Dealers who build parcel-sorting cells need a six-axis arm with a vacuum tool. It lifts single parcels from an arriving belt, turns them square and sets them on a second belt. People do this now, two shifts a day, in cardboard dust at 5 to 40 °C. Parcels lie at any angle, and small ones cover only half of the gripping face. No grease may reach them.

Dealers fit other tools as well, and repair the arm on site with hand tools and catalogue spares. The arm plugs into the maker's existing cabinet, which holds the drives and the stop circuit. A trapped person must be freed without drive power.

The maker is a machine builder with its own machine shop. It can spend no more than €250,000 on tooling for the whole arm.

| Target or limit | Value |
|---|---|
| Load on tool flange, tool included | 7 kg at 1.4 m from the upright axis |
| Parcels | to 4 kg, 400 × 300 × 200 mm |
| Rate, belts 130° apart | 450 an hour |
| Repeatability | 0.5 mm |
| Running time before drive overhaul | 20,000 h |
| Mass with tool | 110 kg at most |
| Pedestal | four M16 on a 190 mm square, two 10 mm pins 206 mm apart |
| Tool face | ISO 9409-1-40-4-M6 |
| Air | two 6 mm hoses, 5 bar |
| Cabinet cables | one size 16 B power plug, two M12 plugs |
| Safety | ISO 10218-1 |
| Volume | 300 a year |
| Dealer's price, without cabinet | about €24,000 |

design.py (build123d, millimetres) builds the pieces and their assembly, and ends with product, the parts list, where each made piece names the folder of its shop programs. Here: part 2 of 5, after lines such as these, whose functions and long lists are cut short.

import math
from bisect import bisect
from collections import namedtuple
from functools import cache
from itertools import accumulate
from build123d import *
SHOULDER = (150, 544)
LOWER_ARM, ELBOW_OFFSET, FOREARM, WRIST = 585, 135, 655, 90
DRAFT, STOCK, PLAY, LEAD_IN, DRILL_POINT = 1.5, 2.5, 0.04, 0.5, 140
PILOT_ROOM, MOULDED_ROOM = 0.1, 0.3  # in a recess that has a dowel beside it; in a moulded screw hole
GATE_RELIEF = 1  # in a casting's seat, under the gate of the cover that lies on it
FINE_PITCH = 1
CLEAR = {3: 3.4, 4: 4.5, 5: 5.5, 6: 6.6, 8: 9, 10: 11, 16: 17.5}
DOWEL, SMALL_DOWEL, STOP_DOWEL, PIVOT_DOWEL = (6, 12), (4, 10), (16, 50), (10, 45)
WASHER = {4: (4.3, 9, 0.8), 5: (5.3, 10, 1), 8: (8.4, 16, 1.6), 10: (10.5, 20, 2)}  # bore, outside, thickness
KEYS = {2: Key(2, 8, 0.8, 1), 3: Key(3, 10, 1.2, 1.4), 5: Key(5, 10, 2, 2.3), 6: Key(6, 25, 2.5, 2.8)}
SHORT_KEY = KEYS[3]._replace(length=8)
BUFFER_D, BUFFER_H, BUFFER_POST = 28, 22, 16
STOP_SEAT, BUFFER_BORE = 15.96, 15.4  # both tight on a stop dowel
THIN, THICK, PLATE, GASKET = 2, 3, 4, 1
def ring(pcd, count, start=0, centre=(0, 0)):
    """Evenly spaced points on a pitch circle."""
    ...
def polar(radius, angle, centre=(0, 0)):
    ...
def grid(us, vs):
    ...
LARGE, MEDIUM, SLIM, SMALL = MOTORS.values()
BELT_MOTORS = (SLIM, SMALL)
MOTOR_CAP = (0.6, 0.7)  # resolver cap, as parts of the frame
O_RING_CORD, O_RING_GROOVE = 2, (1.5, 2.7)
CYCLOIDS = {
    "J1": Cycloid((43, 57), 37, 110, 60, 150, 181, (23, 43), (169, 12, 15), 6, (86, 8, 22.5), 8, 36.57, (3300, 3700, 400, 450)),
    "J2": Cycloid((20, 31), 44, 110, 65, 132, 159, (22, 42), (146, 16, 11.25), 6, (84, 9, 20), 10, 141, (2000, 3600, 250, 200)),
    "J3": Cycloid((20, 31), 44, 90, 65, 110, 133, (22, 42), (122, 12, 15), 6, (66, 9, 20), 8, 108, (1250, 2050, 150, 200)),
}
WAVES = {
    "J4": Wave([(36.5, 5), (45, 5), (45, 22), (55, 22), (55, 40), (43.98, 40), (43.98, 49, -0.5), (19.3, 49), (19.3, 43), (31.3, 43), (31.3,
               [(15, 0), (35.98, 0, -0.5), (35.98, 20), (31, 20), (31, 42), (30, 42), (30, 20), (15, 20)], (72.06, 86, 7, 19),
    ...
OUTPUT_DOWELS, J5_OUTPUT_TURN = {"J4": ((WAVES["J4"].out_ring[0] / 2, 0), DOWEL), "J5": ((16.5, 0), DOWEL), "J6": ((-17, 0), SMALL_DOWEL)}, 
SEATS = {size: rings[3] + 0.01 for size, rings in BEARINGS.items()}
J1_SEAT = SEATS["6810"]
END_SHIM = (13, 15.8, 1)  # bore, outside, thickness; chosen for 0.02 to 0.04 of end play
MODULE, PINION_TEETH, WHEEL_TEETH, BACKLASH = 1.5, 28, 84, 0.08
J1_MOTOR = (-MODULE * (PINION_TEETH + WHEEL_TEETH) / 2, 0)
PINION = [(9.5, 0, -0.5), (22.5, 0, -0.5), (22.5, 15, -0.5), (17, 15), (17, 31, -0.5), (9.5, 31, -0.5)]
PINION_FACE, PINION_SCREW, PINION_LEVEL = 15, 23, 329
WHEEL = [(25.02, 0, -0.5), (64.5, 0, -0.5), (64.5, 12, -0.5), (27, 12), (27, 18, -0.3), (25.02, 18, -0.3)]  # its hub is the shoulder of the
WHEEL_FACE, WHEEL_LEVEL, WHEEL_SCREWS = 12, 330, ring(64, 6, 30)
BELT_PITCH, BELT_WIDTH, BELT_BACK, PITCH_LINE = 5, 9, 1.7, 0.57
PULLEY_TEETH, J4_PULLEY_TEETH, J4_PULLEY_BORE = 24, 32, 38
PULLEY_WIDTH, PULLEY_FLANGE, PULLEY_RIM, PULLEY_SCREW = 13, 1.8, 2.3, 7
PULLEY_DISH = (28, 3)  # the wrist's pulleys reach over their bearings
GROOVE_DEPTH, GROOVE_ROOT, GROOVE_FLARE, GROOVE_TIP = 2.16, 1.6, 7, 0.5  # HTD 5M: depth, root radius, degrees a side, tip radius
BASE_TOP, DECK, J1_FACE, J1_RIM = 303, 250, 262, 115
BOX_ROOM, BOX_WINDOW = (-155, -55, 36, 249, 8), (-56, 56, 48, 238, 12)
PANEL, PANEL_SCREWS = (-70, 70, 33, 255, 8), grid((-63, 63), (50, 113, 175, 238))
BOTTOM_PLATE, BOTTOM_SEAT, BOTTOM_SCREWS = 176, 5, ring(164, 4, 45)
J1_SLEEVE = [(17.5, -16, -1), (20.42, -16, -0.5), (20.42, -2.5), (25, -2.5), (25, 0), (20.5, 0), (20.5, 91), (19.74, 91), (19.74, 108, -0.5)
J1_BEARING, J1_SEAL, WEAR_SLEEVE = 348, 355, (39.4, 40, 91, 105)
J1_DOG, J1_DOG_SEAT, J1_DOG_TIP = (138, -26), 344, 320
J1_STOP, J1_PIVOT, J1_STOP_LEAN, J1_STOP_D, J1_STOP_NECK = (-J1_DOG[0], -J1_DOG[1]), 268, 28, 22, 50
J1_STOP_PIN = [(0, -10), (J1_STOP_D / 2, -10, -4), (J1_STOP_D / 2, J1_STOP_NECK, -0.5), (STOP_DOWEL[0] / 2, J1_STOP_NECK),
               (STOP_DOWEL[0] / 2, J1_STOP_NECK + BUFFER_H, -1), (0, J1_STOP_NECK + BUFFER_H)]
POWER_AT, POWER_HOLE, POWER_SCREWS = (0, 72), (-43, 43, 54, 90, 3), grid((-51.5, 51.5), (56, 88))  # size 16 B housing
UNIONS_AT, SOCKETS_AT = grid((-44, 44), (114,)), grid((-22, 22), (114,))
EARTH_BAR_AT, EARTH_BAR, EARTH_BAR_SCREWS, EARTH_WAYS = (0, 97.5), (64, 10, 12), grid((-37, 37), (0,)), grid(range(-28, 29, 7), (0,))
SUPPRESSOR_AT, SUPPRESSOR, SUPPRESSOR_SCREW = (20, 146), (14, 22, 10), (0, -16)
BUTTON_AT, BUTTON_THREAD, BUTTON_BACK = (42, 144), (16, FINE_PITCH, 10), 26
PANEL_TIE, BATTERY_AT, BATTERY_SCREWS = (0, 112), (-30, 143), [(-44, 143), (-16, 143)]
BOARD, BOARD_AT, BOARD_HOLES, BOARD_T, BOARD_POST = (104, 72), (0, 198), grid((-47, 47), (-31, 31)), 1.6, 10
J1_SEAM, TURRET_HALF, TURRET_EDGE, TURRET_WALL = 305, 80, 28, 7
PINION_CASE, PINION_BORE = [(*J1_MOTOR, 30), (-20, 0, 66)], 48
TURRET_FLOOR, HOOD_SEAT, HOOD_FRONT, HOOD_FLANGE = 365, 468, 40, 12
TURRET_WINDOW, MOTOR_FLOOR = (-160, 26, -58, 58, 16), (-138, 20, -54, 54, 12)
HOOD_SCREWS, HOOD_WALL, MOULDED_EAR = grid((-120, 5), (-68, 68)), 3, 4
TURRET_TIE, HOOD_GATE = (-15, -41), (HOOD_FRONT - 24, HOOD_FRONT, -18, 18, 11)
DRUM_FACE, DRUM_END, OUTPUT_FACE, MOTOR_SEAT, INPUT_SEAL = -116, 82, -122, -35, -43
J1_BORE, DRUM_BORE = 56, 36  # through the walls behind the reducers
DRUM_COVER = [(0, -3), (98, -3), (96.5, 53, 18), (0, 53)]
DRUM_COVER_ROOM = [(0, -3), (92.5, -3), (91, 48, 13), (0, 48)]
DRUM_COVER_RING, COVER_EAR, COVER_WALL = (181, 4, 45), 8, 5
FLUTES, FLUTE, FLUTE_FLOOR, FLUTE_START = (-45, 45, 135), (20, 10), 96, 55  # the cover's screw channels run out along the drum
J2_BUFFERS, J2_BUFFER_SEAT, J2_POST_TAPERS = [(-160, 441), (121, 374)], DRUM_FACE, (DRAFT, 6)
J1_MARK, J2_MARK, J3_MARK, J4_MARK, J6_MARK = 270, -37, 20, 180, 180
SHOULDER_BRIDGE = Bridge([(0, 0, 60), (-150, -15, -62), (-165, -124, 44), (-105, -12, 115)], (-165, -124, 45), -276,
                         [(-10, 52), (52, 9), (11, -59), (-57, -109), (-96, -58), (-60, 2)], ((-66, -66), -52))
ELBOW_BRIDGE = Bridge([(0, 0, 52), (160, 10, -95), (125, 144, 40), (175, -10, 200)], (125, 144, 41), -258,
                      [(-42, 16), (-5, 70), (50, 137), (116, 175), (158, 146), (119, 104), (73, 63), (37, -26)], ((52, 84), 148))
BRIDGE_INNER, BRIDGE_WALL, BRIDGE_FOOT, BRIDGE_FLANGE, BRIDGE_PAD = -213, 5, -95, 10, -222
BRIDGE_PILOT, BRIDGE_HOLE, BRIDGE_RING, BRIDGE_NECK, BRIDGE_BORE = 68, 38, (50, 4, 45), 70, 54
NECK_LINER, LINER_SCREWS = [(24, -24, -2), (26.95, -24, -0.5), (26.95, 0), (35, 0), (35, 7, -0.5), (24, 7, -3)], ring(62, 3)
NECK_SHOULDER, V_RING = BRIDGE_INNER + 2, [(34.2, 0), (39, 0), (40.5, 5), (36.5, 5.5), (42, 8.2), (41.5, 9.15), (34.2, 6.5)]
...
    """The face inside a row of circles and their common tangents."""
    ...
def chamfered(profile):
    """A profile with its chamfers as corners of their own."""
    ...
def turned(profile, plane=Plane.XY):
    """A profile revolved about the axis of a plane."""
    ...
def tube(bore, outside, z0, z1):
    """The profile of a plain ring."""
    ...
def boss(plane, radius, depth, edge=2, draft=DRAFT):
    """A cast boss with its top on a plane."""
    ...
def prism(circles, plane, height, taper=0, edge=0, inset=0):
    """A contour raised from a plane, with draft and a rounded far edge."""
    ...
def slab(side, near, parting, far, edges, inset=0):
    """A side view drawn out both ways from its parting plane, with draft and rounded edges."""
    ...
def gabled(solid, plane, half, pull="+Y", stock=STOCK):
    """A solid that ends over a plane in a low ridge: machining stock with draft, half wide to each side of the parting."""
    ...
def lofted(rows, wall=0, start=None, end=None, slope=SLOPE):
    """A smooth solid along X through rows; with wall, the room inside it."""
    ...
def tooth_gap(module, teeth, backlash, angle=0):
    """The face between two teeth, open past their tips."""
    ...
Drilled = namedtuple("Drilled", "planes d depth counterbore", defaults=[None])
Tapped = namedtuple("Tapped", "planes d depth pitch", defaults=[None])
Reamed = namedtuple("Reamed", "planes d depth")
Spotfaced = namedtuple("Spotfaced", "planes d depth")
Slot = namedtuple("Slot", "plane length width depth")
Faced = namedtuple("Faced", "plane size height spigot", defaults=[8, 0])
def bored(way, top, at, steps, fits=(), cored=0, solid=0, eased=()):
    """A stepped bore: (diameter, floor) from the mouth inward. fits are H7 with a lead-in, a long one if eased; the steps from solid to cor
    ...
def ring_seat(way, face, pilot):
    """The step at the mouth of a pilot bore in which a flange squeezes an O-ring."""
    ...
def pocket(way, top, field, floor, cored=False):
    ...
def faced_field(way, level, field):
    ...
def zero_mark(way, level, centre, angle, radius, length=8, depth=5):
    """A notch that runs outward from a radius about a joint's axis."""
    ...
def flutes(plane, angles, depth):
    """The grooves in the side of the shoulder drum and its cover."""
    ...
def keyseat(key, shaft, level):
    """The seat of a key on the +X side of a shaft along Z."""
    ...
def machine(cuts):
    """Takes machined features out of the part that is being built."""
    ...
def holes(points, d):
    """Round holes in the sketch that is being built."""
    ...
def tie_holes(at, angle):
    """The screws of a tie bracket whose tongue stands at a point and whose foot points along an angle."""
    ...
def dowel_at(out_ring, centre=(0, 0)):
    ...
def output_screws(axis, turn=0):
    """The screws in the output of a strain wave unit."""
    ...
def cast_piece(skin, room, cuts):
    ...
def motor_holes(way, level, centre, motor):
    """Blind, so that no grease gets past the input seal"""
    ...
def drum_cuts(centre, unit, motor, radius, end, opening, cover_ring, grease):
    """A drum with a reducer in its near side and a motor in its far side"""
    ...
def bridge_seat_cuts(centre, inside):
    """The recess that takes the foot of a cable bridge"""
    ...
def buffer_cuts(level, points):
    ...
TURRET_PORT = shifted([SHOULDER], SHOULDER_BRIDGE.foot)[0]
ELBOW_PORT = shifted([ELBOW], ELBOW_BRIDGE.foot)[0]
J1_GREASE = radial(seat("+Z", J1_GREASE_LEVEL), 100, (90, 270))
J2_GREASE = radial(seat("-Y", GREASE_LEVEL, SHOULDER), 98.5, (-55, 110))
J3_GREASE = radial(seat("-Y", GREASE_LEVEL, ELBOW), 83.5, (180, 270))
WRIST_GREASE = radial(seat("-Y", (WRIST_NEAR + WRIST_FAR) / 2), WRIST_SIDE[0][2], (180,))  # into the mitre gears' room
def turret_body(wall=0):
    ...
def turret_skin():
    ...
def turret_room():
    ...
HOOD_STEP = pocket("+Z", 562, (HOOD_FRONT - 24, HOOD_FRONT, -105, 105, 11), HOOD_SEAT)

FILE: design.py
TURRET_CUTS = [
    Faced(seat("-Z", J1_SEAM), 2 * J1_RIM + 6),
    bored("-Z", J1_SEAM, (0, 0), [(CYCLOIDS["J1"].case, 324), (136, J1_BEARING), (J1_SEAT, J1_SEAL), (62, J1_SEAL + 7), (J1_BORE, 369)], fits=(CYCLOIDS["J1"].case, J1_SEAT, 62), cored=5,
          eased=(CYCLOIDS["J1"].case,)),
    Reamed([seat("-Z", J1_DOG_SEAT, J1_DOG)], STOP_SEAT, J1_DOG_TIP + STOP_DOWEL[1] - J1_DOG_SEAT),
    zero_mark("-Z", J1_SEAM, (0, 0), J1_MARK, J1_RIM - 3),
    Tapped(seats("-Z", J1_SEAM, ring(*CYCLOIDS["J1"].case_ring)), 6, 13),
    HOOD_STEP,
    faced_field("+Z", HOOD_SEAT, (-205, HOOD_FRONT - 10, -90, 90, 0)),
    pocket("+Z", HOOD_SEAT, TURRET_WINDOW, HOOD_SEAT - HOOD_FLANGE - 2, cored=True),
    pocket("+Z", HOOD_SEAT, HOOD_GATE, HOOD_SEAT - GATE_RELIEF),
    pocket("+Z", TURRET_FLOOR + STOCK, MOTOR_FLOOR, TURRET_FLOOR),
    bored("+Z", TURRET_FLOOR, J1_MOTOR, [ring_seat("+Z", TURRET_FLOOR, LARGE.pilot), (LARGE.pilot, TURRET_FLOOR - LARGE.pilot_h - 1), (PINION_BORE, PINION_LEVEL - 2)], fits=(LARGE.pilot,)),
    motor_holes("+Z", TURRET_FLOOR, J1_MOTOR, LARGE),
    Tapped(seats("+Z", TURRET_FLOOR, tie_holes(TURRET_TIE, 0)), 4, 8),
    Tapped(seats("+Z", HOOD_SEAT, HOOD_SCREWS), 4, 14),
    *drum_cuts(SHOULDER, CYCLOIDS["J2"], LARGE, 100, DRUM_END, 168, DRUM_COVER_RING, J2_GREASE),
    *bridge_seat_cuts(TURRET_PORT, TURRET_WALL + 2 - TURRET_HALF),
    *buffer_cuts(J2_BUFFER_SEAT, J2_BUFFERS),
    zero_mark("-Y", DRUM_FACE, SHOULDER, J2_MARK, 94),
    *flutes(seat("+Y", DRUM_END, SHOULDER), [-angle for angle in FLUTES], DRUM_END - FLUTE_START),
    Drilled(J1_GREASE, 5, 34),
    Tapped(J1_GREASE, 10, 10, FINE_PITCH),
]


def make_turret():
    return cast_piece(turret_skin(), turret_room(), TURRET_CUTS)


def motor_cover(profile, screws, wall=0):
    """A cup with channels that open outward from its screws; with wall, the room inside it."""
    with BuildPart() as part:
        add(turned(profile))
        for u, v in screws:
            add(prism([(u, v, 4.5 + wall), (1.25 * u, 1.25 * v, 7.5 + wall)], seat("+Z", -6 if wall else COVER_EAR), 65, -DRAFT), mode=Mode.SUBTRACT)
    return part.part


DRUM_COVER_SCREWS = [(u, -v) for u, v in ring(*DRUM_COVER_RING)]
DRUM_COVER_CUTS = [Faced(seat("-Z", 0), 204), Drilled(seats("-Z", 0, DRUM_COVER_SCREWS), CLEAR[4], COVER_EAR), *flutes(seat("-Z", 0), FLUTES, COVER_EAR + 1)]


def drum_cover_forms():
    return motor_cover(DRUM_COVER, DRUM_COVER_SCREWS), motor_cover(DRUM_COVER_ROOM, DRUM_COVER_SCREWS, COVER_WALL)


def make_drum_cover():
    return cast_piece(*drum_cover_forms(), DRUM_COVER_CUTS)


@cache
def lower_arm_skin():
    with BuildPart() as part:
        add(slab(ARM_SIDE, ARM_OUTER, ARM_PARTING, ARM_INNER, ARM_EDGES))
        for centre, inner, outer in (((0, 0), 92, 80), ((0, LOWER_ARM), 74, 48)):
            add(boss(seat("+Y", ARM_FACE + STOCK, centre), inner, 8, 1, 5))
            add(boss(seat("-Y", ARM_OUTER - ARM_BOSS_H, centre), outer, ARM_BOSS_H + 1, 1, 5))
        add(prism(corners(grown(ARM_LID, 2)), seat("-Y", ARM_INNER - 2), -4 - STOCK, 5))
        for way, top in (("+Y", ARM_FACE + STOCK), ("-Y", 2 * ARM_PARTING - ARM_FACE - STOCK)):
            add(boss(seat(way, top, ARM_STOP), BUFFER_POST, ARM_FACE + STOCK - ARM_PARTING))
        for ends in ARM_BOSSES:
            add(prism([(*at, 14) for at in ends], seat("-Y", ARM_OUTER + 3), ARM_BOSS_H + 3, 12, 2))
    return part.part


@cache
def lower_arm_room():
    with BuildPart() as part:
        add(slab(ARM_SIDE, ARM_OUTER + ARM_WALL, ARM_PARTING, ARM_INNER - ARM_WALL, (8, 4), ARM_WALL))
        for hub, floor, roof, (start, width) in zip(ARM_SIDE[::3], (60, 50), (80, 54), HUB_RIBS):
            add(boss(seat("-Y", HUB_FLOOR - STOCK, hub), floor, 16, 4, 45), mode=Mode.SUBTRACT)
            add(boss(seat("+Y", HUB_ROOF, hub), roof, 9, 2, 10), mode=Mode.SUBTRACT)
            for angle in HUB_RIB_ANGLES:
                add(prism([(*polar(r, angle, hub), width / 2) for r in (start, hub[2])], seat("-Y", ARM_INNER), ARM_INNER - ARM_OUTER), mode=Mode.SUBTRACT)
        add(boss(seat("-Y", ARM_PARTING - 16, ARM_STOP), 13, 29, 2, 8), mode=Mode.SUBTRACT)
        for x, z in ARM_TIES:
            add(prism([(x - 26, z, 12), (x - 4, z, 12)], seat("-Y", ARM_OUTER + 5), ARM_OUTER + 3 - ARM_TIE_SEAT, 15), mode=Mode.SUBTRACT)
        add(boss(seat("+Y", ARM_TIE_SEAT + 2, ARM_EARTH), 5, 12, 1, 5), mode=Mode.SUBTRACT)
    return part.part


def hub_cuts(centre, unit, radius):
    """A hub of the lower arm on the output of its reducer"""
    floor = OUTPUT_FACE - HUB_FLOOR + STOCK
    return [
        Faced(seat("+Y", ARM_FACE, centre), 2 * radius),
        bored("+Y", ARM_FACE, centre, [(unit.carrier + PILOT_ROOM, OUTPUT_FACE)], fits=(unit.carrier + PILOT_ROOM,)),
        Tapped([seat("+Y", OUTPUT_FACE, centre)], 10, floor + 2.5, FINE_PITCH),
        Drilled(seats("-Y", HUB_FLOOR - STOCK, ring(*unit.out_ring, centre)), CLEAR[unit.out_screw], floor, (WASHER[unit.out_screw][1] + 1, STOCK)),
        Reamed(seats("+Y", OUTPUT_FACE, dowel_at(unit.out_ring, centre)), DOWEL[0], 7),
    ]


HUB_PLUGS = [radial(seat("-Y", ARM_PARTING, hub), hub[2], [angle])[0] for hub, angle in zip(ARM_SIDE[::3], HUB_PLUG_ANGLES)]
LOWER_ARM_CUTS = [
    *hub_cuts((0, 0), CYCLOIDS["J2"], 96),
    *hub_cuts((0, LOWER_ARM), CYCLOIDS["J3"], 78),
    faced_field("+Y", ARM_FACE, grown(ARM_LID, 4)),
    pocket("+Y", ARM_FACE, ARM_WINDOW, ARM_INNER - ARM_WALL - 2, cored=True),
    Tapped(seats("+Y", ARM_FACE, ARM_LID_SCREWS), 4, 11),
    Faced(seat("+Y", ARM_FACE, ARM_STOP), 2 * BUFFER_POST + 6),
    bored("+Y", ARM_FACE, ARM_STOP, [(STOP_DOWEL[0], ARM_FACE + STOP_PIN[0][1] - 1)], fits=(STOP_DOWEL[0],)),
    zero_mark("+Y", ARM_INNER, (0, 0), J2_MARK, 96.5, depth=8),
    zero_mark("+Y", ARM_INNER, (0, LOWER_ARM), J3_MARK, 78.5, depth=8),
    *(pocket("+Y", ARM_TIE_SEAT + 3, (x - 34, x + 6, z - 11, z + 11, 9), ARM_TIE_SEAT) for x, z in ARM_TIES),
    bored("+Y", ARM_TIE_SEAT + 3, ARM_EARTH, [(20, ARM_TIE_SEAT)]),
    Tapped(seats("+Y", ARM_TIE_SEAT, [ARM_EARTH, *(hole for at in ARM_TIES for hole in tie_holes(at, 180))]), 4, 8),
    bored("-Y", ARM_OUTER - ARM_BOSS_H, (0, 0), [(166, RING_SEAT), (124, HUB_ROOF + 2)], fits=(124,), cored=2, solid=1),
    Tapped(seats("-Y", RING_SEAT, RING_SCREWS), 4, 14),
    bored("-Y", ARM_OUTER - ARM_BOSS_H, (0, LOWER_ARM), [(100, ARM_OUTER + 1), (SEAL_RING_SEAT, NECK_SEAL), (84, HUB_ROOF + 2)], fits=(SEAL_RING_SEAT,), cored=3, solid=2),
    Tapped(seats("-Y", ARM_OUTER - ARM_BOSS_H, [at for ends in ARM_BOSSES for at in ends]), 5, 8),
    Tapped(HUB_PLUGS, 10, ARM_WALL + 3, FINE_PITCH),
]


def make_lower_arm():
    return cast_piece(lower_arm_skin(), lower_arm_room(), LOWER_ARM_CUTS)


def bridge_screws(bridge):
    return bridge.screws + (CAP_SCREWS if bridge is SHOULDER_BRIDGE else [])


def bridge_skin(bridge):
    rim = seat("-Y", bridge.outer - STOCK)
    length = BRIDGE_FOOT - bridge.outer + 2 * STOCK
    with BuildPart() as part:
        add(prism(bridge.side, rim, bridge.outer - STOCK - BRIDGE_INNER, DRAFT, 6))
        add(boss(seat("+Y", BRIDGE_FOOT + STOCK, bridge.foot), bridge.foot[2] - length * SLOPE, length))
        add(boss(seat("+Y", NECK_SEAL + STOCK), BRIDGE_NECK / 2 + STOCK, 22, 1))
    return part.part


def bridge_room(bridge):
    rim = seat("-Y", bridge.outer - STOCK)
    length = BRIDGE_FOOT - BRIDGE_FLANGE - rim.origin.Y
    tongue, angle = bridge.tie
    with BuildPart() as part:
        add(prism(bridge.side, rim, rim.origin.Y - BRIDGE_INNER + BRIDGE_WALL, DRAFT, 3, BRIDGE_WALL))
        add(boss(seat("+Y", BRIDGE_FOOT - BRIDGE_FLANGE, bridge.foot), bridge.foot[2] - BRIDGE_WALL - length * SLOPE, length))
        for plane in seats("-Y", rim.origin.Y - 2, bridge_screws(bridge)):
            add(boss(plane, 5, BRIDGE_INNER - rim.origin.Y, 1, 1), mode=Mode.SUBTRACT)
        add(boss(seat("-Y", BRIDGE_PAD - 2, polar(TIE_FOOT / 2, angle, tongue)), 16, 8, 1, 10), mode=Mode.SUBTRACT)
    return part.part


def bridge_cuts(bridge):
    tongue, angle = bridge.tie
    x, z, _ = bridge.foot
    return [
        faced_field("-Y", bridge.outer, (min(x, 0) - 66, max(x, 0) + 66, min(z, 0) - 66, max(z, 0) + 66, 0)),
        bored("-Y", BRIDGE_PAD - 2, polar(TIE_FOOT / 2, angle, tongue), [(35, BRIDGE_PAD)]),
        Tapped(seats("-Y", bridge.outer, bridge_screws(bridge)), 4, 10),
        Tapped(seats("-Y", BRIDGE_PAD, tie_holes(tongue, angle)), 4, 11),
        Faced(seat("+Y", BRIDGE_FOOT, bridge.foot), 90),
        Faced(seat("+Y", BRIDGE_FOOT - 4, bridge.foot), 90, 4, BRIDGE_PILOT - PLAY),
        bored("+Y", BRIDGE_FOOT, bridge.foot, [(BRIDGE_HOLE, BRIDGE_FOOT - BRIDGE_FLANGE - 2)], cored=1),
        Drilled(seats("+Y", BRIDGE_FOOT, ring(*BRIDGE_RING, bridge.foot)), CLEAR[5], BRIDGE_FLANGE),
        Reamed(seats("+Y", BRIDGE_FOOT, dowel_at(BRIDGE_RING, bridge.foot)), DOWEL[0], BRIDGE_FLANGE + 1),
        Faced(seat("+Y", NECK_SEAL), 84),
        Faced(seat("+Y", NECK_SHOULDER), 84, NECK_SEAL - NECK_SHOULDER, BRIDGE_NECK),
        bored("+Y", NECK_SEAL, (0, 0), [(BRIDGE_BORE, BRIDGE_INNER - BRIDGE_WALL - 2)], fits=(BRIDGE_BORE,), cored=1),
        Tapped(seats("+Y", NECK_SEAL, LINER_SCREWS), 3, 8),
    ]


SHOULDER_BRIDGE_CUTS, ELBOW_BRIDGE_CUTS = bridge_cuts(SHOULDER_BRIDGE), bridge_cuts(ELBOW_BRIDGE)


def make_shoulder_bridge():
    return cast_piece(bridge_skin(SHOULDER_BRIDGE), bridge_room(SHOULDER_BRIDGE), SHOULDER_BRIDGE_CUTS)


def make_elbow_bridge():
    return cast_piece(bridge_skin(ELBOW_BRIDGE), bridge_room(ELBOW_BRIDGE), ELBOW_BRIDGE_CUTS)


@cache
def elbow_body(wall=0):
    return lofted(ELBOW_ROWS, wall, start=ELBOW_DOME)


@cache
def elbow_skin():
    with BuildPart() as part:
        add(gabled(gabled(elbow_body(), seat("-X", ELBOW_BACK), 70), seat("+X", J4_SEAT), 77))
        add(turned(ELBOW_DRUM, seat("+Y", 0, ELBOW)))
        add(gabled(prism(peaked(grown(TOP_LID, 1)), seat("+Z", 50), 45), seat("+Z", TOP_SEAT), 43))
        add(boss(seat("-Y", BRIDGE_FOOT - 6, ELBOW_PORT), 39, 56, 1, 13))
        for plane in seats("-Y", J3_BUFFER_SEAT - 3, J3_BUFFERS):
            add(boss(plane, BUFFER_POST, 60))
        add(boss(seat("-Y", SIDE_SCREW_FACE, SIDE_SCREW), 6, 30, 1, 5))
    return part.part


@cache
def elbow_room():
    with BuildPart() as part:
        add(elbow_body(ELBOW_WALL))
        split(bisect_by=seat("+X", ELBOW_BACK + 10))
        split(bisect_by=seat("-X", J4_SEAT - J4_WALL))
        add(boss(seat("+Y", MOTOR_SEAT + 10, ELBOW), 82, 60), mode=Mode.SUBTRACT)
        for plane in seats("+Y", J3_BUFFER_SEAT + 37, J3_BUFFERS):
            add(boss(plane, 13, 35, 3, 5), mode=Mode.SUBTRACT)
        add(turned(ELBOW_DRUM_ROOM, seat("+Y", 0, ELBOW)))
    return part.part


ELBOW_HOUSING_CUTS = [
    *drum_cuts(ELBOW, CYCLOIDS["J3"], MEDIUM, 85, ELBOW_DRUM_END, 122, ELBOW_COVER_RING, J3_GREASE),
    *bridge_seat_cuts(ELBOW_PORT, -60),
    *buffer_cuts(J3_BUFFER_SEAT, J3_BUFFERS),
    zero_mark("-Y", DRUM_FACE, ELBOW, J3_MARK, 79),
    Tapped([seat("-Y", SIDE_SCREW_FACE, SIDE_SCREW)], 4, 10),
    Faced(seat("+X", J4_SEAT), 166),
    zero_mark("+X", J4_SEAT, (0, 0), J4_MARK, 74, depth=4),
    bored("+X", J4_SEAT, (0, 0), [(88, J4_SEAT - J4_WALL - 2)], fits=(88,), cored=1),
    Tapped(seats("+X", J4_SEAT, ring(*WAVES["J4"].case_ring)), 4, J4_WALL + 2),
    pocket("-X", ELBOW_BACK - 6, BACK_FIELD, ELBOW_BACK),
    pocket("-X", ELBOW_BACK, BACK_WINDOW, ELBOW_BACK + 12, cored=True),
    pocket("-X", ELBOW_BACK, BACK_GATE, ELBOW_BACK + GATE_RELIEF),
    Tapped(seats("-X", ELBOW_BACK, BACK_SCREWS), 4, 12),
    Tapped(seats("-X", ELBOW_BACK, shifted(tie_holes(J4_TIE, 0), (J4_TIE_REACH, 0))), 4, 12),
    faced_field("+Z", TOP_SEAT, grown(TOP_LID, 5)),
    pocket("+Z", TOP_SEAT, TOP_WINDOW, 56, cored=True),
    Tapped(seats("+Z", TOP_SEAT, TOP_SCREWS), 3, 8),
]


def make_elbow_housing():
    return cast_piece(elbow_skin(), elbow_room(), ELBOW_HOUSING_CUTS)


ELBOW_COVER_CUTS = [Faced(seat("-Z", 0), 156), Drilled(seats("-Z", 0, ring(*ELBOW_COVER_RING)), CLEAR[4], COVER_EAR)]


def elbow_cover_forms():
    return motor_cover(ELBOW_COVER, ring(*ELBOW_COVER_RING)), motor_cover(ELBOW_COVER_ROOM, ring(*ELBOW_COVER_RING), COVER_WALL)


def make_elbow_cover():
    return cast_piece(*elbow_cover_forms(), ELBOW_COVER_CUTS)

@cache
def forearm_tube_skin():
    with BuildPart() as part:
        add(gabled(gabled(turned(TUBE, seat("+X", 0)), seat("-X", TUBE_REAR), 76), seat("+X", TUBE_FRONT), 70))
        add(gabled(prism(peaked(OUTLET_PLATE), seat("+Z", 55), 25), seat("+Z", OUTLET_SEAT + 3), 31))
        add(boss(seat("-Y", TUBE_BOSS_FACE, TUBE_BOSS), 13, 14, 2, 12))
        add(prism([(*TUBE_MARK, 7), (TUBE_MARK[0], TUBE_MARK[1] - 40, 7)], seat("-Y", -64), 15, 8, 2))
    return part.part


@cache
def forearm_tube_room():
    with BuildPart() as part:
        add(turned(TUBE_SKIRT_ROOM, seat("+X", 0)))
        add(turned(TUBE_ROOM, seat("+X", 0)))
    return part.part


FOREARM_TUBE_CUTS = [
    Faced(seat("-X", TUBE_REAR), 160),
    bored("-X", TUBE_REAR, (0, 0), [(138, TUBE_REAR + 8)], cored=1),
    bored("-X", J4_FACE - 3, (0, 0), [(72, J4_FACE), (27, TUBE_WEB + 1)], fits=(72, 27)),
    Drilled(seats("-X", J4_FACE, ring(*WAVES["J4"].out_ring)), CLEAR[5], TUBE_WEB - J4_FACE),
    Reamed(seats("-X", J4_FACE, dowel_at(WAVES["J4"].out_ring)), DOWEL[0], 7),
    Tapped(seats("-X", J4_FACE, J4_SLEEVE_SCREWS), 3, TUBE_WEB - J4_FACE + 1),
    zero_mark("-X", TUBE_REAR, (0, 0), J4_MARK, 73, depth=4),
    Faced(seat("+X", TUBE_FRONT), 150),
    bored("+X", TUBE_FRONT, (0, 0), [(TUBE_PILOT, TUBE_FRONT - 14)], fits=(TUBE_PILOT,), cored=1),
    Spotfaced(seats("+X", TUBE_WEB + STOCK, ring(*WAVES["J4"].out_ring)), WASHER[5][1] + 2, STOCK),
    Spotfaced([seat("+X", TUBE_WEB + STOCK)], 50, STOCK),
    Tapped(seats("+X", TUBE_FRONT, FORK_SCREWS), 6, 19),
    Reamed(seats("+X", TUBE_FRONT, [FORK_PIN]), DOWEL[0], 6),
    pocket("+Z", OUTLET_SEAT + 8, (OUTLET_PLATE[0] - 2, OUTLET_PLATE[1] + 2, -50, 50, 11), OUTLET_SEAT),
    pocket("+Z", OUTLET_SEAT, OUTLET_WINDOW, 58),
    Tapped(seats("+Z", OUTLET_SEAT, OUTLET_SCREWS), 4, 10),
    Tapped(seats("-Y", TUBE_BOSS_FACE, [TUBE_BOSS]), 6, 12),
]


def make_forearm_tube():
    return cast_piece(forearm_tube_skin(), forearm_tube_room(), FOREARM_TUBE_CUTS)


@cache
def fork_body(wall=0):
    return lofted(FORK_ROWS, wall, end=FORK_TIP, slope=0)


@cache
def fork_skin():
    """Parted at z = 0, with stock beside and between the cheeks."""
    stock = STOCK + 1.5
    fields = [(FORK_COLLAR + stock, 90, CHEEK_OUTER + stock, 100, 3), (FORK_COLLAR + stock, 90, -100, -CHEEK_OUTER - stock, 3),
              (FORK_THROAT + stock, 90, stock - CHEEK_INNER, CHEEK_INNER - stock, 9)]
    with BuildPart() as spare:
        for field in fields:
            for side in (1, -1):
                add(prism(corners(field), Plane.XY, side * 75, -DRAFT))
    with BuildPart() as part:
        add(gabled(fork_body(), seat("-X", FORK_REAR - 3), 70, "+Z"))
        add(spare.part, mode=Mode.SUBTRACT)
        for plane in seats("+Z", FORK_PAD_TOP + STOCK, FORK_PADS):
            add(boss(plane, 9, 18, 1, 8))
    return part.part


@cache
def fork_room():
    with BuildPart() as part:
        add(fork_body(FORK_WALL))
        add(prism(corners(FORK_ROOM), seat("+Z", -80), 160), mode=Mode.INTERSECT)
    return part.part


def cheek_cuts(way, motor):
    level = CHEEK_OUTER * WAYS[way][1]
    return [
        pocket(way, level * 1.5, (FORK_COLLAR, FORK_COLLAR + 24, -75, 75, 11), level),
        faced_field(way, level, (FORK_COLLAR + 10, 56, -62, 62, 0)),
        pocket(way, level, FORK_WINDOW, level * 0.75, cored=True),
        Slot(seat(way, level, CHEEK_GATE_AT), *CHEEK_GATE, GATE_RELIEF),
        Tapped(seats(way, level, shifted(PLATE_SCREWS, motor)), 4, 11),
        Tapped(seats(way, level, CHEEK_SCREWS), 3, 7),
    ]


J5_BORE = bored("+Y", CHEEK_OUTER, (0, 0), [ring_seat("+Y", CHEEK_OUTER, J5_PILOT), (J5_PILOT, CHEEK_INNER - 5)], fits=(J5_PILOT,))
WRIST_FORK_CUTS = [
    Faced(seat("-X", FORK_REAR - 3), 150),
    Faced(seat("-X", FORK_REAR), 150, 3, TUBE_PILOT - PLAY),
    bored("-X", FORK_REAR - 3, (0, 0), [(FORK_BORE, FORK_ROOM[0] + 2)], cored=1),
    Drilled(seats("-X", FORK_REAR, FORK_SCREWS), CLEAR[6], FORK_COLLAR - FORK_REAR + 4),
    Reamed(seats("-X", FORK_REAR, [FORK_PIN]), DOWEL[0], 6.5),
    Tapped(seats("-X", FORK_REAR - 3, tie_holes(FORK_TIE, 270)), 4, 8),
    *cheek_cuts("+Y", J5_MOTOR),
    J5_BORE,
    Drilled(seats("+Y", CHEEK_OUTER, ring(*WAVES["J5"].case_ring)), CLEAR[4], 10),
    *cheek_cuts("-Y", J6_MOTOR),
    bored("-Y", -CHEEK_OUTER, (0, 0), [(SUPPORT_PILOT, 5 - CHEEK_INNER)], fits=(SUPPORT_PILOT,)),
    Tapped(seats("-Y", -CHEEK_OUTER, BEARING_CAP_SCREWS), 3, 8),
    zero_mark("-Y", -CHEEK_OUTER, (0, 0), 0, 45, depth=7),
    pocket("+Z", 49.5, (FORK_THROAT, 70, -CHEEK_INNER, CHEEK_INNER, 12), -49.5),
    *(Faced(plane, 26) for plane in seats("+Z", FORK_PAD_TOP, FORK_PADS)),
    Tapped(seats("+Z", FORK_PAD_TOP, FORK_PADS), 5, 9),
    Tapped(radial(seat("+X", COLLAR_THREAD[0]), COLLAR_THREAD[1], COLLAR_THREAD[2:]), 4, 8),
]


def make_wrist_fork():
    return cast_piece(fork_skin(), fork_room(), WRIST_FORK_CUTS)


@cache
def wrist_body_skin():
    with BuildPart() as part:
        add(slab(WRIST_SIDE, WRIST_NEAR - STOCK, 0, WRIST_FAR + STOCK, (3, 3)))
        add(gabled(turned(WRIST_NOSE), seat("-Z", WRIST_END), 40))
    return part.part


J5_DOWEL, J5_SPIGOT = polar(OUTPUT_DOWELS["J5"][0][0], -J5_OUTPUT_TURN), 22
MITRE_RELIEF = (24, 11.5)  # round the teeth of the J6 gear
J5_OUTPUT_BORE = bored("+Y", WRIST_FAR + 31, (0, 0), [(74, WRIST_FAR), (J5_SPIGOT, WRIST_FLOOR - STOCK - 1)], fits=(J5_SPIGOT,))
WRIST_BODY_CUTS = [
    bored("-Y", WRIST_NEAR - 12, (0, 0), [(74, WRIST_NEAR), ring_seat("-Y", WRIST_NEAR, J5_PILOT), (J5_PILOT, WRIST_FLOOR), MITRE_RELIEF], fits=(J5_PILOT,), cored=3),
    Tapped(seats("-Y", WRIST_NEAR, TRUNNION_SCREWS), 3, 8),
    zero_mark("-Y", -40, (0, 0), 270, 46, 12, 1.5),
    J5_OUTPUT_BORE,
    Drilled(seats("+Y", WRIST_FAR, output_screws("J5", -J5_OUTPUT_TURN)), CLEAR[4], WRIST_FAR - WRIST_FLOOR),
    Reamed([seat("+Y", WRIST_FAR, J5_DOWEL)], DOWEL[0], WRIST_FAR - WRIST_FLOOR + 1),
    Tapped(WRIST_GREASE, 10, 17, FINE_PITCH),
    Faced(seat("-Z", WRIST_END), 90),
    bored("-Z", WRIST_END, (0, 0), [(J6_PILOT, J6_SEAT), (SEATS["688"], END_SHIM[2] - J6_SHAFT[1][1]), (13, -19)], fits=(J6_PILOT, SEATS["688"]), cored=1),
    Tapped(seats("-Z", J6_SEAT, ring(*WAVES["J6"].case_ring)), 3, 9),
    Tapped(seats("-Z", WRIST_END, SEAL_CAP_SCREWS), 3, 8),
]


def make_wrist_body():
    return cast_piece(wrist_body_skin(), None, WRIST_BODY_CUTS)


# ---------------------------------------------------------------- Moulded covers
# Each is its form less the same form one wall further in.

def creases(solid, planes, angles=(45, 180)):
    """The edges at which two faces meet within a range of angles, but for those that lie in one of the planes."""
    sides = {}
    for face in solid.faces():
        for edge in face.edges():
            sides.setdefault(edge, []).append(face.normal_at(edge @ 0.5))
    return [edge for edge, normals in sides.items()
            if angles[0] < normals[0].get_angle(normals[-1]) < angles[1] and not any(plane.contains(edge @ 0.5, 0.01) for plane in planes)]


def coved(half, rim, wall):
    """The whole room of a cover from one half of it, with its corners rounded to half the wall."""
    half = half.fillet(wall / 2, creases(half, (rim, Plane.XZ)))
    return half.fuse(half.mirror(Plane.XZ))


def drafted(pull, *planes, slope=SLOPE):
    """Trims the part that is being built at planes on its rim that lean inward along the pull."""
    for plane in planes:
        split(bisect_by=Plane(plane.origin, z_dir=plane.z_dir + Vector(WAYS[pull]) * slope), keep=Keep.BOTTOM)


def screw_wells(planes, screw, ear, wall):
    """Round wells down to an ear, from planes on the rim that look into the cover; one wall further in, their bosses."""
    hole, well = (CLEAR[screw] + MOULDED_ROOM) / 2, screw + 0.25 + 0.6 * wall
    foot = [(well, -1)] if wall else [(hole, -1), (hole, ear), (well, ear)]
    tool = turned([(0, -1), *foot, (well + 30 * SLOPE, 30), (0, 30)])
    with Locations(*planes):
        add(tool, mode=Mode.SUBTRACT)


def screw_recesses(rim, points, outward, wall):
    """Channels that open sideways from M4 screws; outward scales a screw's place to the channel's mouth."""
    for u, v in points:
        channel = [(u, v, 4.5 + wall), (u * outward[0], v * outward[1], 6 + wall)]
        add(prism(channel, rim.offset(-1 if wall else MOULDED_EAR), 100, -DRAFT), mode=Mode.SUBTRACT)
        add(turned(tube(0, CLEAR[4], -1, 2 * MOULDED_EAR), rim.shift_origin(rim.from_local_coords((u, v, 0)))), mode=Mode.SUBTRACT)


def moulded_piece(form, wall):
    with BuildPart() as part:
        add(form(0))
        add(form(wall), mode=Mode.SUBTRACT)
    return part.part


@cache
def turret_hood_form(wall):
    rim, side = seat("+Z", HOOD_SEAT), TURRET_HALF - 0.2 - wall
    with BuildPart() as part:
        add(turret_body(wall))
        split(bisect_by=rim)
        drafted("+Z", *(seat(way, level, (0, HOOD_SEAT)) for way, level in (("+X", HOOD_FRONT - 0.5 - wall), ("+Y", side), ("-Y", -side))))
        if wall:
            split(bisect_by=Plane.XZ)
            fillet(creases(part.part, (rim, Plane.XZ), (5, 45)), 4 * wall)
        screw_recesses(rim, HOOD_SCREWS, (1, 1.3), wall)
    return coved(part.solid(), rim, wall) if wall else part.part


def make_turret_hood():
    return moulded_piece(turret_hood_form, HOOD_WALL)


@cache
def elbow_cap_form(wall):
    rim = seat("-X", ELBOW_BACK)
    with BuildPart() as part:
        add(elbow_body(wall))
        split(bisect_by=rim)
        drafted("-X", seat("-Z", BACK_FIELD[2] + 0.5 + wall, (ELBOW_BACK, 0)))
        screw_recesses(rim, [(y, -z) for y, z in BACK_SCREWS], (1.5, 1), wall)
        if wall:
            split(bisect_by=Plane.XZ)
    return coved(part.solid(), rim, wall) if wall else part.part


def make_elbow_cap():
    return moulded_piece(elbow_cap_form, HOOD_WALL)


@cache
def cheek_cover_form(wall):
    with BuildPart() as part:
        add(fork_body(wall))
        split(bisect_by=seat("+Y", CHEEK_OUTER))
        drafted("+Y", seat("-X", FORK_COLLAR + 0.3, (CHEEK_OUTER, 0)), slope=2 * SLOPE)
        screw_wells(seats("+Y", CHEEK_OUTER, CHEEK_SCREWS), 3, CHEEK_EAR, wall)
    return part.part


def make_cheek_cover():
    return moulded_piece(cheek_cover_form, CHEEK_WALL)


def cap_split(gap):
    """The joint between lid and cap of the shoulder bridge, looking toward the lid."""
    return Plane((*CAP_SPLIT, 0), z_dir=(*polar(1, CAP_SPLIT_ANGLE), 0)).offset(gap)


@cache
def bridge_cap_form(wall):
    with BuildPart() as part:
        add(prism(SHOULDER_BRIDGE.side, Plane.XY, CAP_HEIGHT - wall, 10, 0 if wall else 4, wall))
        drafted("+Z", cap_split(-0.3 - wall))
        screw_wells(seats("+Z", 0, CAP_SCREWS), 4, MOULDED_EAR, wall)
        if wall:
            fillet(creases(part.part, [Plane.XY]), wall / 2)
    return part.part


def make_bridge_cap():
    return moulded_piece(bridge_cap_form, HOOD_WALL)


# ---------------------------------------------------------------- Sheet pieces

def make_bridge_lid(bridge):
    with BuildPart() as part:
        with BuildSketch():
            add(contour(bridge.side, 0.5))
            holes(bridge.screws, CLEAR[4])
        extrude(amount=THICK)
        if bridge is SHOULDER_BRIDGE:
            split(bisect_by=cap_split(0.3))
    return part.part


def make_shoulder_lid():
    return make_bridge_lid(SHOULDER_BRIDGE)


def make_elbow_lid():
    return make_bridge_lid(ELBOW_BRIDGE)


def make_bridge_gasket(bridge):
    """A full sheet, which also keeps the harness off the lid"""
    with BuildPart() as part:
        with BuildSketch():
            add(contour(bridge.side, 1))
            holes(bridge_screws(bridge), CLEAR[4])
        extrude(amount=GASKET)
    return part.part


def make_shoulder_gasket():
    return make_bridge_gasket(SHOULDER_BRIDGE)


def make_elbow_gasket():
    return make_bridge_gasket(ELBOW_BRIDGE)


def make_arm_lid():
    with BuildPart() as part:
        with BuildSketch():
            add(contour(corners(ARM_LID)))
            holes(ARM_LID_SCREWS, CLEAR[4])
        extrude(amount=THIN)
    return part.part


def make_belt_lid():
    with BuildPart() as part:
        with BuildSketch():
            add(contour(corners(TOP_LID)))
            holes(TOP_SCREWS, CLEAR[3])
        extrude(amount=THIN)
    return part.part


def make_lid_pad():
    with BuildPart() as part:
        with BuildSketch():
            add(contour(corners(LID_PAD)))
            holes(LID_PAD_SCREWS, CLEAR[3])
        extrude(amount=THICK)
    return part.part


def make_bottom_plate():
    with BuildPart() as part:
        with BuildSketch():
            Circle(BOTTOM_PLATE / 2)
            holes(BOTTOM_SCREWS, CLEAR[4])
        extrude(amount=THIN)
    return part.part


# The connector plate lies with its outer face on z = 0.
CONNECTOR_PLATE_CUTS = [
    Tapped(seats("+Z", PLATE, UNIONS_AT + SOCKETS_AT), 12, 6, FINE_PITCH),
    Tapped(seats("+Z", PLATE, [BUTTON_AT]), BUTTON_THREAD[0], 6, FINE_PITCH),
    Tapped(seats("+Z", PLATE, [*POWER_SCREWS, *tie_holes(PANEL_TIE, 90), *shifted(EARTH_BAR_SCREWS, EARTH_BAR_AT)]), 4, 6),
    Tapped(seats("+Z", PLATE, shifted(BOARD_HOLES, BOARD_AT) + BATTERY_SCREWS + shifted([SUPPRESSOR_SCREW], SUPPRESSOR_AT)), 3, 6),
]


def make_connector_plate():
    with BuildPart() as part:
        with BuildSketch():
            add(contour(corners(PANEL)))
            add(contour(corners(POWER_HOLE)), mode=Mode.SUBTRACT)
            holes(PANEL_SCREWS, CLEAR[4])
        extrude(amount=PLATE)
        machine(CONNECTOR_PLATE_CUTS)
    return part.part


def make_connector_gasket():
    with BuildPart() as part:
        with BuildSketch():
            add(contour(corners(PANEL)))
            add(contour(corners(BOX_WINDOW)), mode=Mode.SUBTRACT)
            holes(PANEL_SCREWS, CLEAR[4])
        extrude(amount=GASKET)
    return part.part


def make_head_gasket():
    with BuildPart() as part:
        with BuildSketch():
            Circle(66)
            holes([(0, 0)], 106)
            holes(HEAD_SCREWS, CLEAR[4])
        extrude(amount=GASKET)
    return part.part


OUTLET_PLATE_CUTS = [Tapped(seats("+Z", THICK, [*OUTLET_UNIONS, OUTLET_SOCKET]), 12, 5, FINE_PITCH)]


def make_outlet_plate():
    with BuildPart() as part:
        with BuildSketch():
            add(contour(corners(OUTLET_PLATE)))
            holes(OUTLET_SCREWS, CLEAR[4])
        extrude(amount=THICK)
        machine(OUTLET_PLATE_CUTS)
    return part.part


def motor_plate(outline, motor_at, slots, slot_angle, notch=0):
    """A plate on the face of a small motor, with slots to tension its belt"""
    with BuildPart() as part:
        with BuildSketch():
            add(contour(outline))
            holes([motor_at], SMALL.pilot + 0.4)
            holes(ring(SMALL.pcd, 4, 45, motor_at), CLEAR[4])
            if notch:
                holes([(0, 0)], notch)
            with Locations(*slots):
                SlotCenterToCenter(PLATE_SLOT, CLEAR[4], rotation=slot_angle, mode=Mode.SUBTRACT)
        extrude(amount=THICK)
    return part.part


def make_j4_motor_plate():
    return motor_plate(J4_PLATE, J4_MOTOR, grid(J4_BLOCKS, BLOCK_THREADS), 90, notch=33)


BLOCK_FIELD = (*BLOCK_ENDS, -BLOCK_WIDTH / 2, BLOCK_WIDTH / 2, 0)
J4_MOTOR_BLOCK_CUTS = [
    faced_field("-Z", 0, grown(BLOCK_FIELD, 4)),
    faced_field("-Z", BLOCK_STEP[1], (BLOCK_STEP[0], BLOCK_STEP[0] + 50, -BLOCK_WIDTH, BLOCK_WIDTH, 0)),
    faced_field("+Z", BLOCK_H, grown(BLOCK_FIELD, 4)),
    Drilled(seats("+Z", BLOCK_H, grid(BLOCK_SCREWS, (0,))), CLEAR[4], BLOCK_H, (8, 7)),
    Tapped(seats("+Z", BLOCK_H, grid(BLOCK_THREADS, (0,))), 4, 10),
]


def j4_motor_block_bar():
    """The sawn flat bar, with stock on both seats."""
    x0, x1, y0, y1, _ = BLOCK_FIELD
    with BuildPart() as part:
        with BuildSketch(seat("+Z", -STOCK, ((x0 + x1) / 2, 0))):
            Rectangle(x1 - x0, y1 - y0)
        extrude(amount=BLOCK_H + 2 * STOCK)
    return part.part


def make_j4_motor_block():
    with BuildPart() as part:
        add(j4_motor_block_bar())
        machine(J4_MOTOR_BLOCK_CUTS)
    return part.part


def make_wrist_motor_plate():
    return motor_plate(corners(MOTOR_PLATE), (0, 0), PLATE_SCREWS, 0)


def angle_section(leg_u, leg_v, t):
    """The section of a sheet bent at a right angle about the origin, its outer faces on the axes; inner radius t."""
    with BuildSketch() as sketch:
        Polygon((0, 0), (leg_u, 0), (leg_u, t), (t, t), (t, leg_v), (0, leg_v), align=None)
        fillet(sketch.vertices().sort_by_distance((t, t, 0))[0], t)
        fillet(sketch.vertices().sort_by_distance((0, 0, 0))[0], 2 * t)
    return sketch.face()


def tie_head():
    """The head of a tie bracket, about the middle of its top edge."""
    with BuildSketch() as sketch:
        RectangleRounded(*TIE_HEAD, 3, align=(Align.CENTER, Align.MAX))
        with Locations(*grid((-TIE_EAR, TIE_EAR), (-TIE_BAR,))):
            RectangleRounded(*TIE_SLOT, 1, align=(Align.CENTER, Align.MAX), mode=Mode.SUBTRACT)
    return sketch.face()


def tie_bracket(height, reach=0):
    """A foot along +X, longer by reach, and a tongue along +Z with a slotted head for cable ties"""
    with BuildPart() as part:
        extrude(Plane.XZ * angle_section(TIE_FOOT + reach, height, THICK), TIE_WIDTH / 2, both=True)
        with Locations(*tie_holes((reach, 0), 0)):
            Hole(CLEAR[4] / 2)
        extrude(seat("+X", 0, (0, height)) * tie_head(), THICK, dir=(1, 0, 0))
    return part.part


def make_tie_bracket():
    return tie_bracket(TIE_SHORT)


def make_long_tie_bracket():
    return tie_bracket(TIE_LONG)


def make_j4_tie_bracket():
    return tie_bracket(J4_TIE_HEIGHT, J4_TIE_REACH)


VALVE_CARRIER_CUTS = [
    Tapped(seats("+Z", FORK_PAD_TOP + PLATE, [at for ejector in EJECTORS for at in shifted(EJECTOR_SCREWS, ejector)]), 4, 6),
    Tapped(seats("-Y", CARRIER_SIDE - PLATE, shifted(VALVE_SCREWS, VALVE_AT) + shifted(SWITCH_SCREWS, SWITCH_AT)), 4, 6),
]


def make_valve_carrier():
    x0, x1 = CARRIER_BEND
    heel = Plane((x1, CARRIER_SIDE - PLATE, FORK_PAD_TOP + PLATE), x_dir=(0, 1, 0), z_dir=(-1, 0, 0))
    with BuildPart() as part:
        extrude(heel * angle_section(25, 25, PLATE), x1 - x0, dir=(-1, 0, 0))
        add(prism(corners(CARRIER_TOP), seat("+Z", FORK_PAD_TOP), PLATE))
        add(prism(corners(CARRIER_LEG), seat("-Y", CARRIER_SIDE), PLATE))
        machine([Drilled(seats("+Z", FORK_PAD_TOP + PLATE, FORK_PADS), CLEAR[5], PLATE), *VALVE_CARRIER_CUTS])
    return part.part


def make_resolver_board():
    with BuildPart() as part:
        with BuildSketch():
            Rectangle(*BOARD)
            holes(BOARD_HOLES, 3.2)
        extrude(amount=BOARD_T)
    return part.part


# ---------------------------------------------------------------- Turned pieces

def turned_piece(profile, cuts=()):
    with BuildPart() as part:
        with BuildSketch(Plane.XZ):
            Polygon(*chamfered(profile), align=None)
        revolve(axis=Axis.Z)
        machine(cuts)
    return part.part


def stepped(shaft, chamfer=LEAD_IN):
    """The profile of a shaft."""
    first, *between, last = [(d / 2, z) for d, *ends in shaft for z in ends]
    return [(0, first[1]), (*first, -chamfer), *between, (*last, -chamfer), (0, last[1])]


def top_of(profile):
    return max(point[1] for point in profile)


def flange_holes(profile, points, screw, thickness=None, counterbore=None):
    """Clearance holes through a flange that lies on z = 0."""
    thickness = thickness or top_of(profile)
    return Drilled(seats("+Z", thickness, points), CLEAR[screw], thickness, counterbore)


ROD = [(0, 0), (ROD_D / 2, 0, -0.5), (ROD_D / 2, ROD_L, -0.5), (0, ROD_L)]
RING_COVER_CUTS = [flange_holes(RING_COVER, RING_SCREWS, 4)]
J4_SLEEVE_CUTS = [flange_holes(J4_SLEEVE, J4_SLEEVE_SCREWS, 3)]
TRUNNION_CUTS = [flange_holes(TRUNNION, TRUNNION_SCREWS, 3, 5)]
BEARING_CAP_CUTS = [flange_holes(BEARING_CAP, BEARING_CAP_SCREWS, 3)]
INPUT_CAP_CUTS = [flange_holes(INPUT_CAP, ring(*WAVES["J5"].case_ring), 4)]
RETAINER_CUTS = [flange_holes(RETAINER, ring(*WAVES["J6"].case_ring), 3)]
NECK_LINER_CUTS = [flange_holes(NECK_LINER, LINER_SCREWS, 3, counterbore=(6, 3))]
J1_STOP_PIN_CUTS = [Drilled([seat("+X", J1_STOP_D / 2)], PIVOT_DOWEL[0] + 0.2, J1_STOP_D)]
J5_SHAFT_CUTS = [keyseat(KEYS[2], SMALL.shaft, J5_KEY), keyseat(SHORT_KEY, SMALL.shaft, PULLEY_KEY)]
CROSS_SHAFT_CUTS = [keyseat(KEYS[2], SMALL.shaft, MITRE_KEY), keyseat(SHORT_KEY, SMALL.shaft, PULLEY_KEY)]
J6_SHAFT_CUTS = [keyseat(KEYS[2], SMALL.shaft, MITRE_KEY), keyseat(KEYS[2], SMALL.shaft, J6_KEY)]
SEAL_CAP_CUTS = [flange_holes(SEAL_CAP, SEAL_CAP_SCREWS, 3, counterbore=SEAL_CAP_COUNTERBORE), zero_mark("+Z", top_of(SEAL_CAP), (0, 0), J6_MARK, 32, 11, 1),
                 Tapped(seats("+Z", top_of(SEAL_CAP), SWIVEL_SCREWS), 3, 8)]
TOOL_FLANGE_CUTS = [
    flange_holes(FLANGE, ring(*WAVES["J6"].out_ring), 4, 4),
    Tapped(seats("+Z", top_of(FLANGE), FLANGE_HOLES), 6, 8),
    Reamed(seats("+Z", top_of(FLANGE), [FLANGE_PIN]), DOWEL[0], 6),
    Reamed([seat("-Z", 0, OUTPUT_DOWELS["J6"][0])], SMALL_DOWEL[0], SMALL_DOWEL[1] / 2 + 0.5),
    zero_mark("+Z", top_of(FLANGE), (0, 0), J6_MARK, 20, depth=1),
]
SWIVEL_GAP = WRIST + WRIST_END - top_of(SEAL_CAP)  # the flange stands so far out of the seal cap, and bares its rim for other tools
SWIVEL_INLETS, SWIVEL_OUTLET = seats("+Y", SWIVEL_FLAT, SWIVEL_PORTS), seat("+Z", top_of(SWIVEL_HUB))
SWIVEL_RING_CUTS = [
    flange_holes(SWIVEL_RING, SWIVEL_SCREWS, 3, counterbore=SWIVEL_COUNTERBORE),
    zero_mark("-Z", -SWIVEL_SKIRT, (0, 0), J6_MARK, 29, 16, SWIVEL_SKIRT + 1),  # it vents the room between the swivel and the flange's grease seal
    Slot(seat("+Y", SWIVEL_R, (0, SWIVEL_LEVEL)), 40, 12, SWIVEL_R - SWIVEL_FLAT),
    Drilled(SWIVEL_INLETS, 4, 13),
    Tapped(SWIVEL_INLETS, SWIVEL_STUD[0], 6.5, FINE_PITCH),
]

SWIVEL_HUB_CUTS = [
    flange_holes(SWIVEL_HUB, FLANGE_HOLES, 6, SWIVEL_H),
    Reamed(seats("+Z", SWIVEL_H, [FLANGE_PIN]), DOWEL[0], SWIVEL_H + 1),
    Drilled([SWIVEL_OUTLET], 8, 22),
    Tapped([SWIVEL_OUTLET], FITTING_STUD[0], 9, FINE_PITCH),
    Drilled([seat("+Y", 25, (0, SWIVEL_LEVEL - SWIVEL_GAP))], 6, 50),
]
TOOL_ADAPTER_CUTS = [
    flange_holes(ADAPTER, FLANGE_HOLES, 6, counterbore=ADAPTER_COUNTERBORE),
    Drilled(seats("-Z", 0, RODS), CLEAR[5], ADAPTER_H, ROD_COUNTERBORE),
    Reamed(seats("-Z", 0, [FLANGE_PIN]), DOWEL[0], ADAPTER_H + 1),
]
STEM_ROD_CUTS = [Tapped([seat("-Z", 0), seat("+Z", ROD_L)], 5, 14)]
SUCTION_HEAD_CUTS = [
    Drilled(seats("-Z", 0, RODS), CLEAR[5], HEAD_ROOF),
    Tapped(seats("-Z", HEAD_TOP, HEAD_PORTS), 10, 12, FINE_PITCH),
    Tapped(seats("+Z", HEAD_H, HEAD_SCREWS), 4, 10),
]
CUP_PLATE_CUTS = [flange_holes(CUP_PLATE, HEAD_SCREWS, 4, counterbore=(8, 5)), Tapped(seats("+Z", CUP_PLATE_H, CUPS), 10, 11 + VALVE_BOSS, FINE_PITCH)]
CENTRE_GEAR_CUTS = [flange_holes(WHEEL, WHEEL_SCREWS, 4, WHEEL_FACE, (8, 2))]
J1_PINION_CUTS = [Tapped(radial(seat("+Z", PINION_SCREW), 17, [0]), 4, 9)]


def make_ring_cover():
    return turned_piece(RING_COVER, RING_COVER_CUTS)


def make_j1_sleeve():
    return turned_piece(J1_SLEEVE)


def make_j4_sleeve():
    return turned_piece(J4_SLEEVE, J4_SLEEVE_CUTS)


def make_stop_pin():
    return turned_piece(STOP_PIN)


def make_j1_stop_pin():
    return turned_piece(J1_STOP_PIN, J1_STOP_PIN_CUTS)


def make_neck_liner():
    return turned_piece(NECK_LINER, NECK_LINER_CUTS)


def make_seal_ring():
    return turned_piece(SEAL_RING)


def make_bearing_retainer():
    return turned_piece(RETAINER, RETAINER_CUTS)


def make_hub_spacer():
    return turned_piece(SPACER)


def make_trunnion():
    return turned_piece(TRUNNION, TRUNNION_CUTS)


def make_bearing_cap():
    return turned_piece(BEARING_CAP, BEARING_CAP_CUTS)


def make_input_cap():
    return turned_piece(INPUT_CAP, INPUT_CAP_CUTS)


def make_j5_shaft():
    return turned_piece(stepped(J5_SHAFT), J5_SHAFT_CUTS)


def make_cross_shaft():
    return turned_piece(stepped(CROSS_SHAFT), CROSS_SHAFT_CUTS)


def make_j6_shaft():
    return turned_piece(stepped(J6_SHAFT), J6_SHAFT_CUTS)


def make_seal_cap():
    return turned_piece(SEAL_CAP, SEAL_CAP_CUTS)


def make_tool_flange():
    return turned_piece(FLANGE, TOOL_FLANGE_CUTS)


def make_swivel_ring():
    return turned_piece(SWIVEL_RING, SWIVEL_RING_CUTS)


def make_swivel_hub():
    return turned_piece(SWIVEL_HUB, SWIVEL_HUB_CUTS)


def make_tool_adapter():
    return turned_piece(ADAPTER, TOOL_ADAPTER_CUTS)


def make_stem_rod():
    return turned_piece(ROD, STEM_ROD_CUTS)


def make_suction_head():
    return turned_piece(HEAD, SUCTION_HEAD_CUTS)


def make_cup_plate():
    return turned_piece(CUP_PLATE, CUP_PLATE_CUTS)


def spur_teeth(teeth, face):
    """Cuts the teeth of the gear that is being built; one tooth points along +X."""
    gaps = [tooth_gap(MODULE, teeth, BACKLASH, 360 * (k + 0.5) / teeth) for k in range(teeth)]
    extrude(gaps, face, dir=(0, 0, 1), mode=Mode.SUBTRACT)


def keyway(key, bore, z0, z1):
    with Locations((0, 0, z0)):
        Box(bore / 2 + key.keyway, key.width, z1 - z0, align=(Align.MIN, Align.CENTER, Align.MIN), mode=Mode.SUBTRACT)


def make_centre_gear():
    with BuildPart() as part:
        add(turned(WHEEL))
        machine(CENTRE_GEAR_CUTS)
        spur_teeth(WHEEL_TEETH, WHEEL_FACE)
    return part.part


def make_j1_pinion():
    with BuildPart() as part:
        add(turned(PINION))
        keyway(LARGE.key, LARGE.shaft, 0, top_of(PINION))
        machine(J1_PINION_CUTS)
        spur_teeth(PINION_TEETH, PINION_FACE)
    return part.part


def pulley_radius(teeth):
    return round(teeth * BELT_PITCH / (2 * math.pi) - PITCH_LINE, 2)


def pulley_profile(teeth, bore):
    r = pulley_radius(teeth)
    dish, floor = PULLEY_DISH[0] / 2, PULLEY_WIDTH - PULLEY_DISH[1]
    hub = [(dish, PULLEY_WIDTH, -0.3), (dish, floor), (bore / 2, floor, -0.3)] if bore == SMALL.shaft else [(bore / 2, PULLEY_WIDTH, -0.3)]
    return [(bore / 2, 0, -0.3), (r + PULLEY_RIM, 0), (r + PULLEY_RIM, PULLEY_FLANGE), (r, PULLEY_FLANGE), (r, PULLEY_WIDTH), *hub]


def groove_side(teeth, inset=0):
    """Where rim, tip radius, flank and root radius meet on the +Y side of a groove along +X; with inset, so far off the metal."""
    rim, along, across = pulley_radius(teeth), Vector(polar(1, GROOVE_FLARE)), Vector(polar(1, GROOVE_FLARE + 90))
    root = Vector(rim - GROOVE_DEPTH + GROOVE_ROOT, 0)
    offset = root.dot(across) + GROOVE_ROOT + GROOVE_TIP
    tip = across * offset + along * math.sqrt((rim - GROOVE_TIP) ** 2 - offset ** 2)
    return [(p.X, p.Y) for p in (tip + tip.normalized() * (GROOVE_TIP + inset), tip - across * (GROOVE_TIP + inset), root + across * (GROOVE_ROOT - inset))]


def pulley_groove(teeth):
    (crest, shoulder, foot), rim = groove_side(teeth), pulley_radius(teeth)
    with BuildSketch() as sketch:
        with BuildLine():
            Line((rim + 2, 0), crest)
            RadiusArc(crest, shoulder, GROOVE_TIP)
            Line(shoulder, foot)
            RadiusArc(foot, (rim - GROOVE_DEPTH, 0), -GROOVE_ROOT)
            mirror(about=Plane.XZ)
        make_face()
    return sketch.face()


def pulley_cuts(teeth, bore):
    """The key carries the torque; two set screws take up its play and hold the pulley along its shaft."""
    root = pulley_radius(teeth) - GROOVE_DEPTH
    return [Tapped(radial(seat("+Z", PULLEY_SCREW), root + 0.5, (90, 180)), 3, root - bore / 2 + 1.5)]


def toothed_pulley(teeth, bore, key):
    groove = pulley_groove(teeth)
    with BuildPart() as part:
        add(turned(pulley_profile(teeth, bore)))
        with BuildSketch(seat("+Z", PULLEY_FLANGE)):
            with PolarLocations(0, teeth):
                add(groove)
        extrude(amount=PULLEY_WIDTH, mode=Mode.SUBTRACT)
        keyway(key, bore, 0, PULLEY_WIDTH)
        machine(pulley_cuts(teeth, bore))
    return part.part


PULLEYS = {"Pulley": (PULLEY_TEETH, SMALL.shaft, SMALL.key), "J4 motor pulley": (PULLEY_TEETH, SLIM.shaft, SLIM.key), "J4 pulley": (J4_PULLEY_TEETH, J4_PULLEY_BORE, KEYS[3])}


def make_pulley():
    return toothed_pulley(*PULLEYS["Pulley"])


def make_j4_motor_pulley():
    return toothed_pulley(*PULLEYS["J4 motor pulley"])


def make_j4_pulley():
    return toothed_pulley(*PULLEYS["J4 pulley"])


# ---------------------------------------------------------------- Bought drives

SOCKETS = {"Mega-Fit 2x2": (13.1, 13.4, 11.2), "Mini-Fit 2x3": (14.2, 10, 9.2), "Micro-Fit 2x3": (10.3, 7.3, 6.2), "Micro-Fit 2": (4.3, 7.3, 6.2), "JST PHD 2x4": (10.2, 5.4, 4.7)}


def motor_sockets(motor):
    """The plug and the mouth of each socket, looking along +X. On the belt motors the brake shares the power plug."""
    left, middle, right = seats("+X", motor.frame * MOTOR_CAP[0] / 2, grid((-motor.frame / 6, 0, motor.frame / 6), ((motor.brake + motor.length) / 2,)))
    if motor in BELT_MOTORS:
        return {"power": ("Micro-Fit 2x3" if motor is SMALL else "Mini-Fit 2x3", left), "resolver": ("JST PHD 2x4", right)}
    return {"power": ("Mega-Fit 2x2", left), "brake": ("Micro-Fit 2", middle), "resolver": ("JST PHD 2x4", right)}


def stator_cuts(motor):
    planes = seats("-Z", 0, ring(motor.pcd, 4, 45))
    return [Tapped(planes, motor.screw, motor.flange) if motor in BELT_MOTORS else Drilled(planes, CLEAR[motor.screw], motor.flange)]


def rotor_cuts(motor):
    return [] if motor in BELT_MOTORS else [Tapped([seat("-Z", -motor.shaft_l)], 5, 13)]


def motor_section(motor, relieved=True):
    with BuildSketch() as sketch:
        Rectangle(motor.frame, motor.frame)
        Circle(motor.corners / 2, mode=Mode.INTERSECT)
        if relieved:
            with PolarLocations(motor.pcd / 2 + motor.screw, 4, 45):
                SlotCenterToCenter(2 * motor.screw, 2 * motor.screw, mode=Mode.SUBTRACT)
    return sketch.face()


def pilot_groove(pilot, level):
    """An O-ring groove round the unit that is being built."""
    depth, width = O_RING_GROOVE
    add(turned(tube(pilot - 2 * depth, pilot, level - width / 2, level + width / 2)), mode=Mode.SUBTRACT)
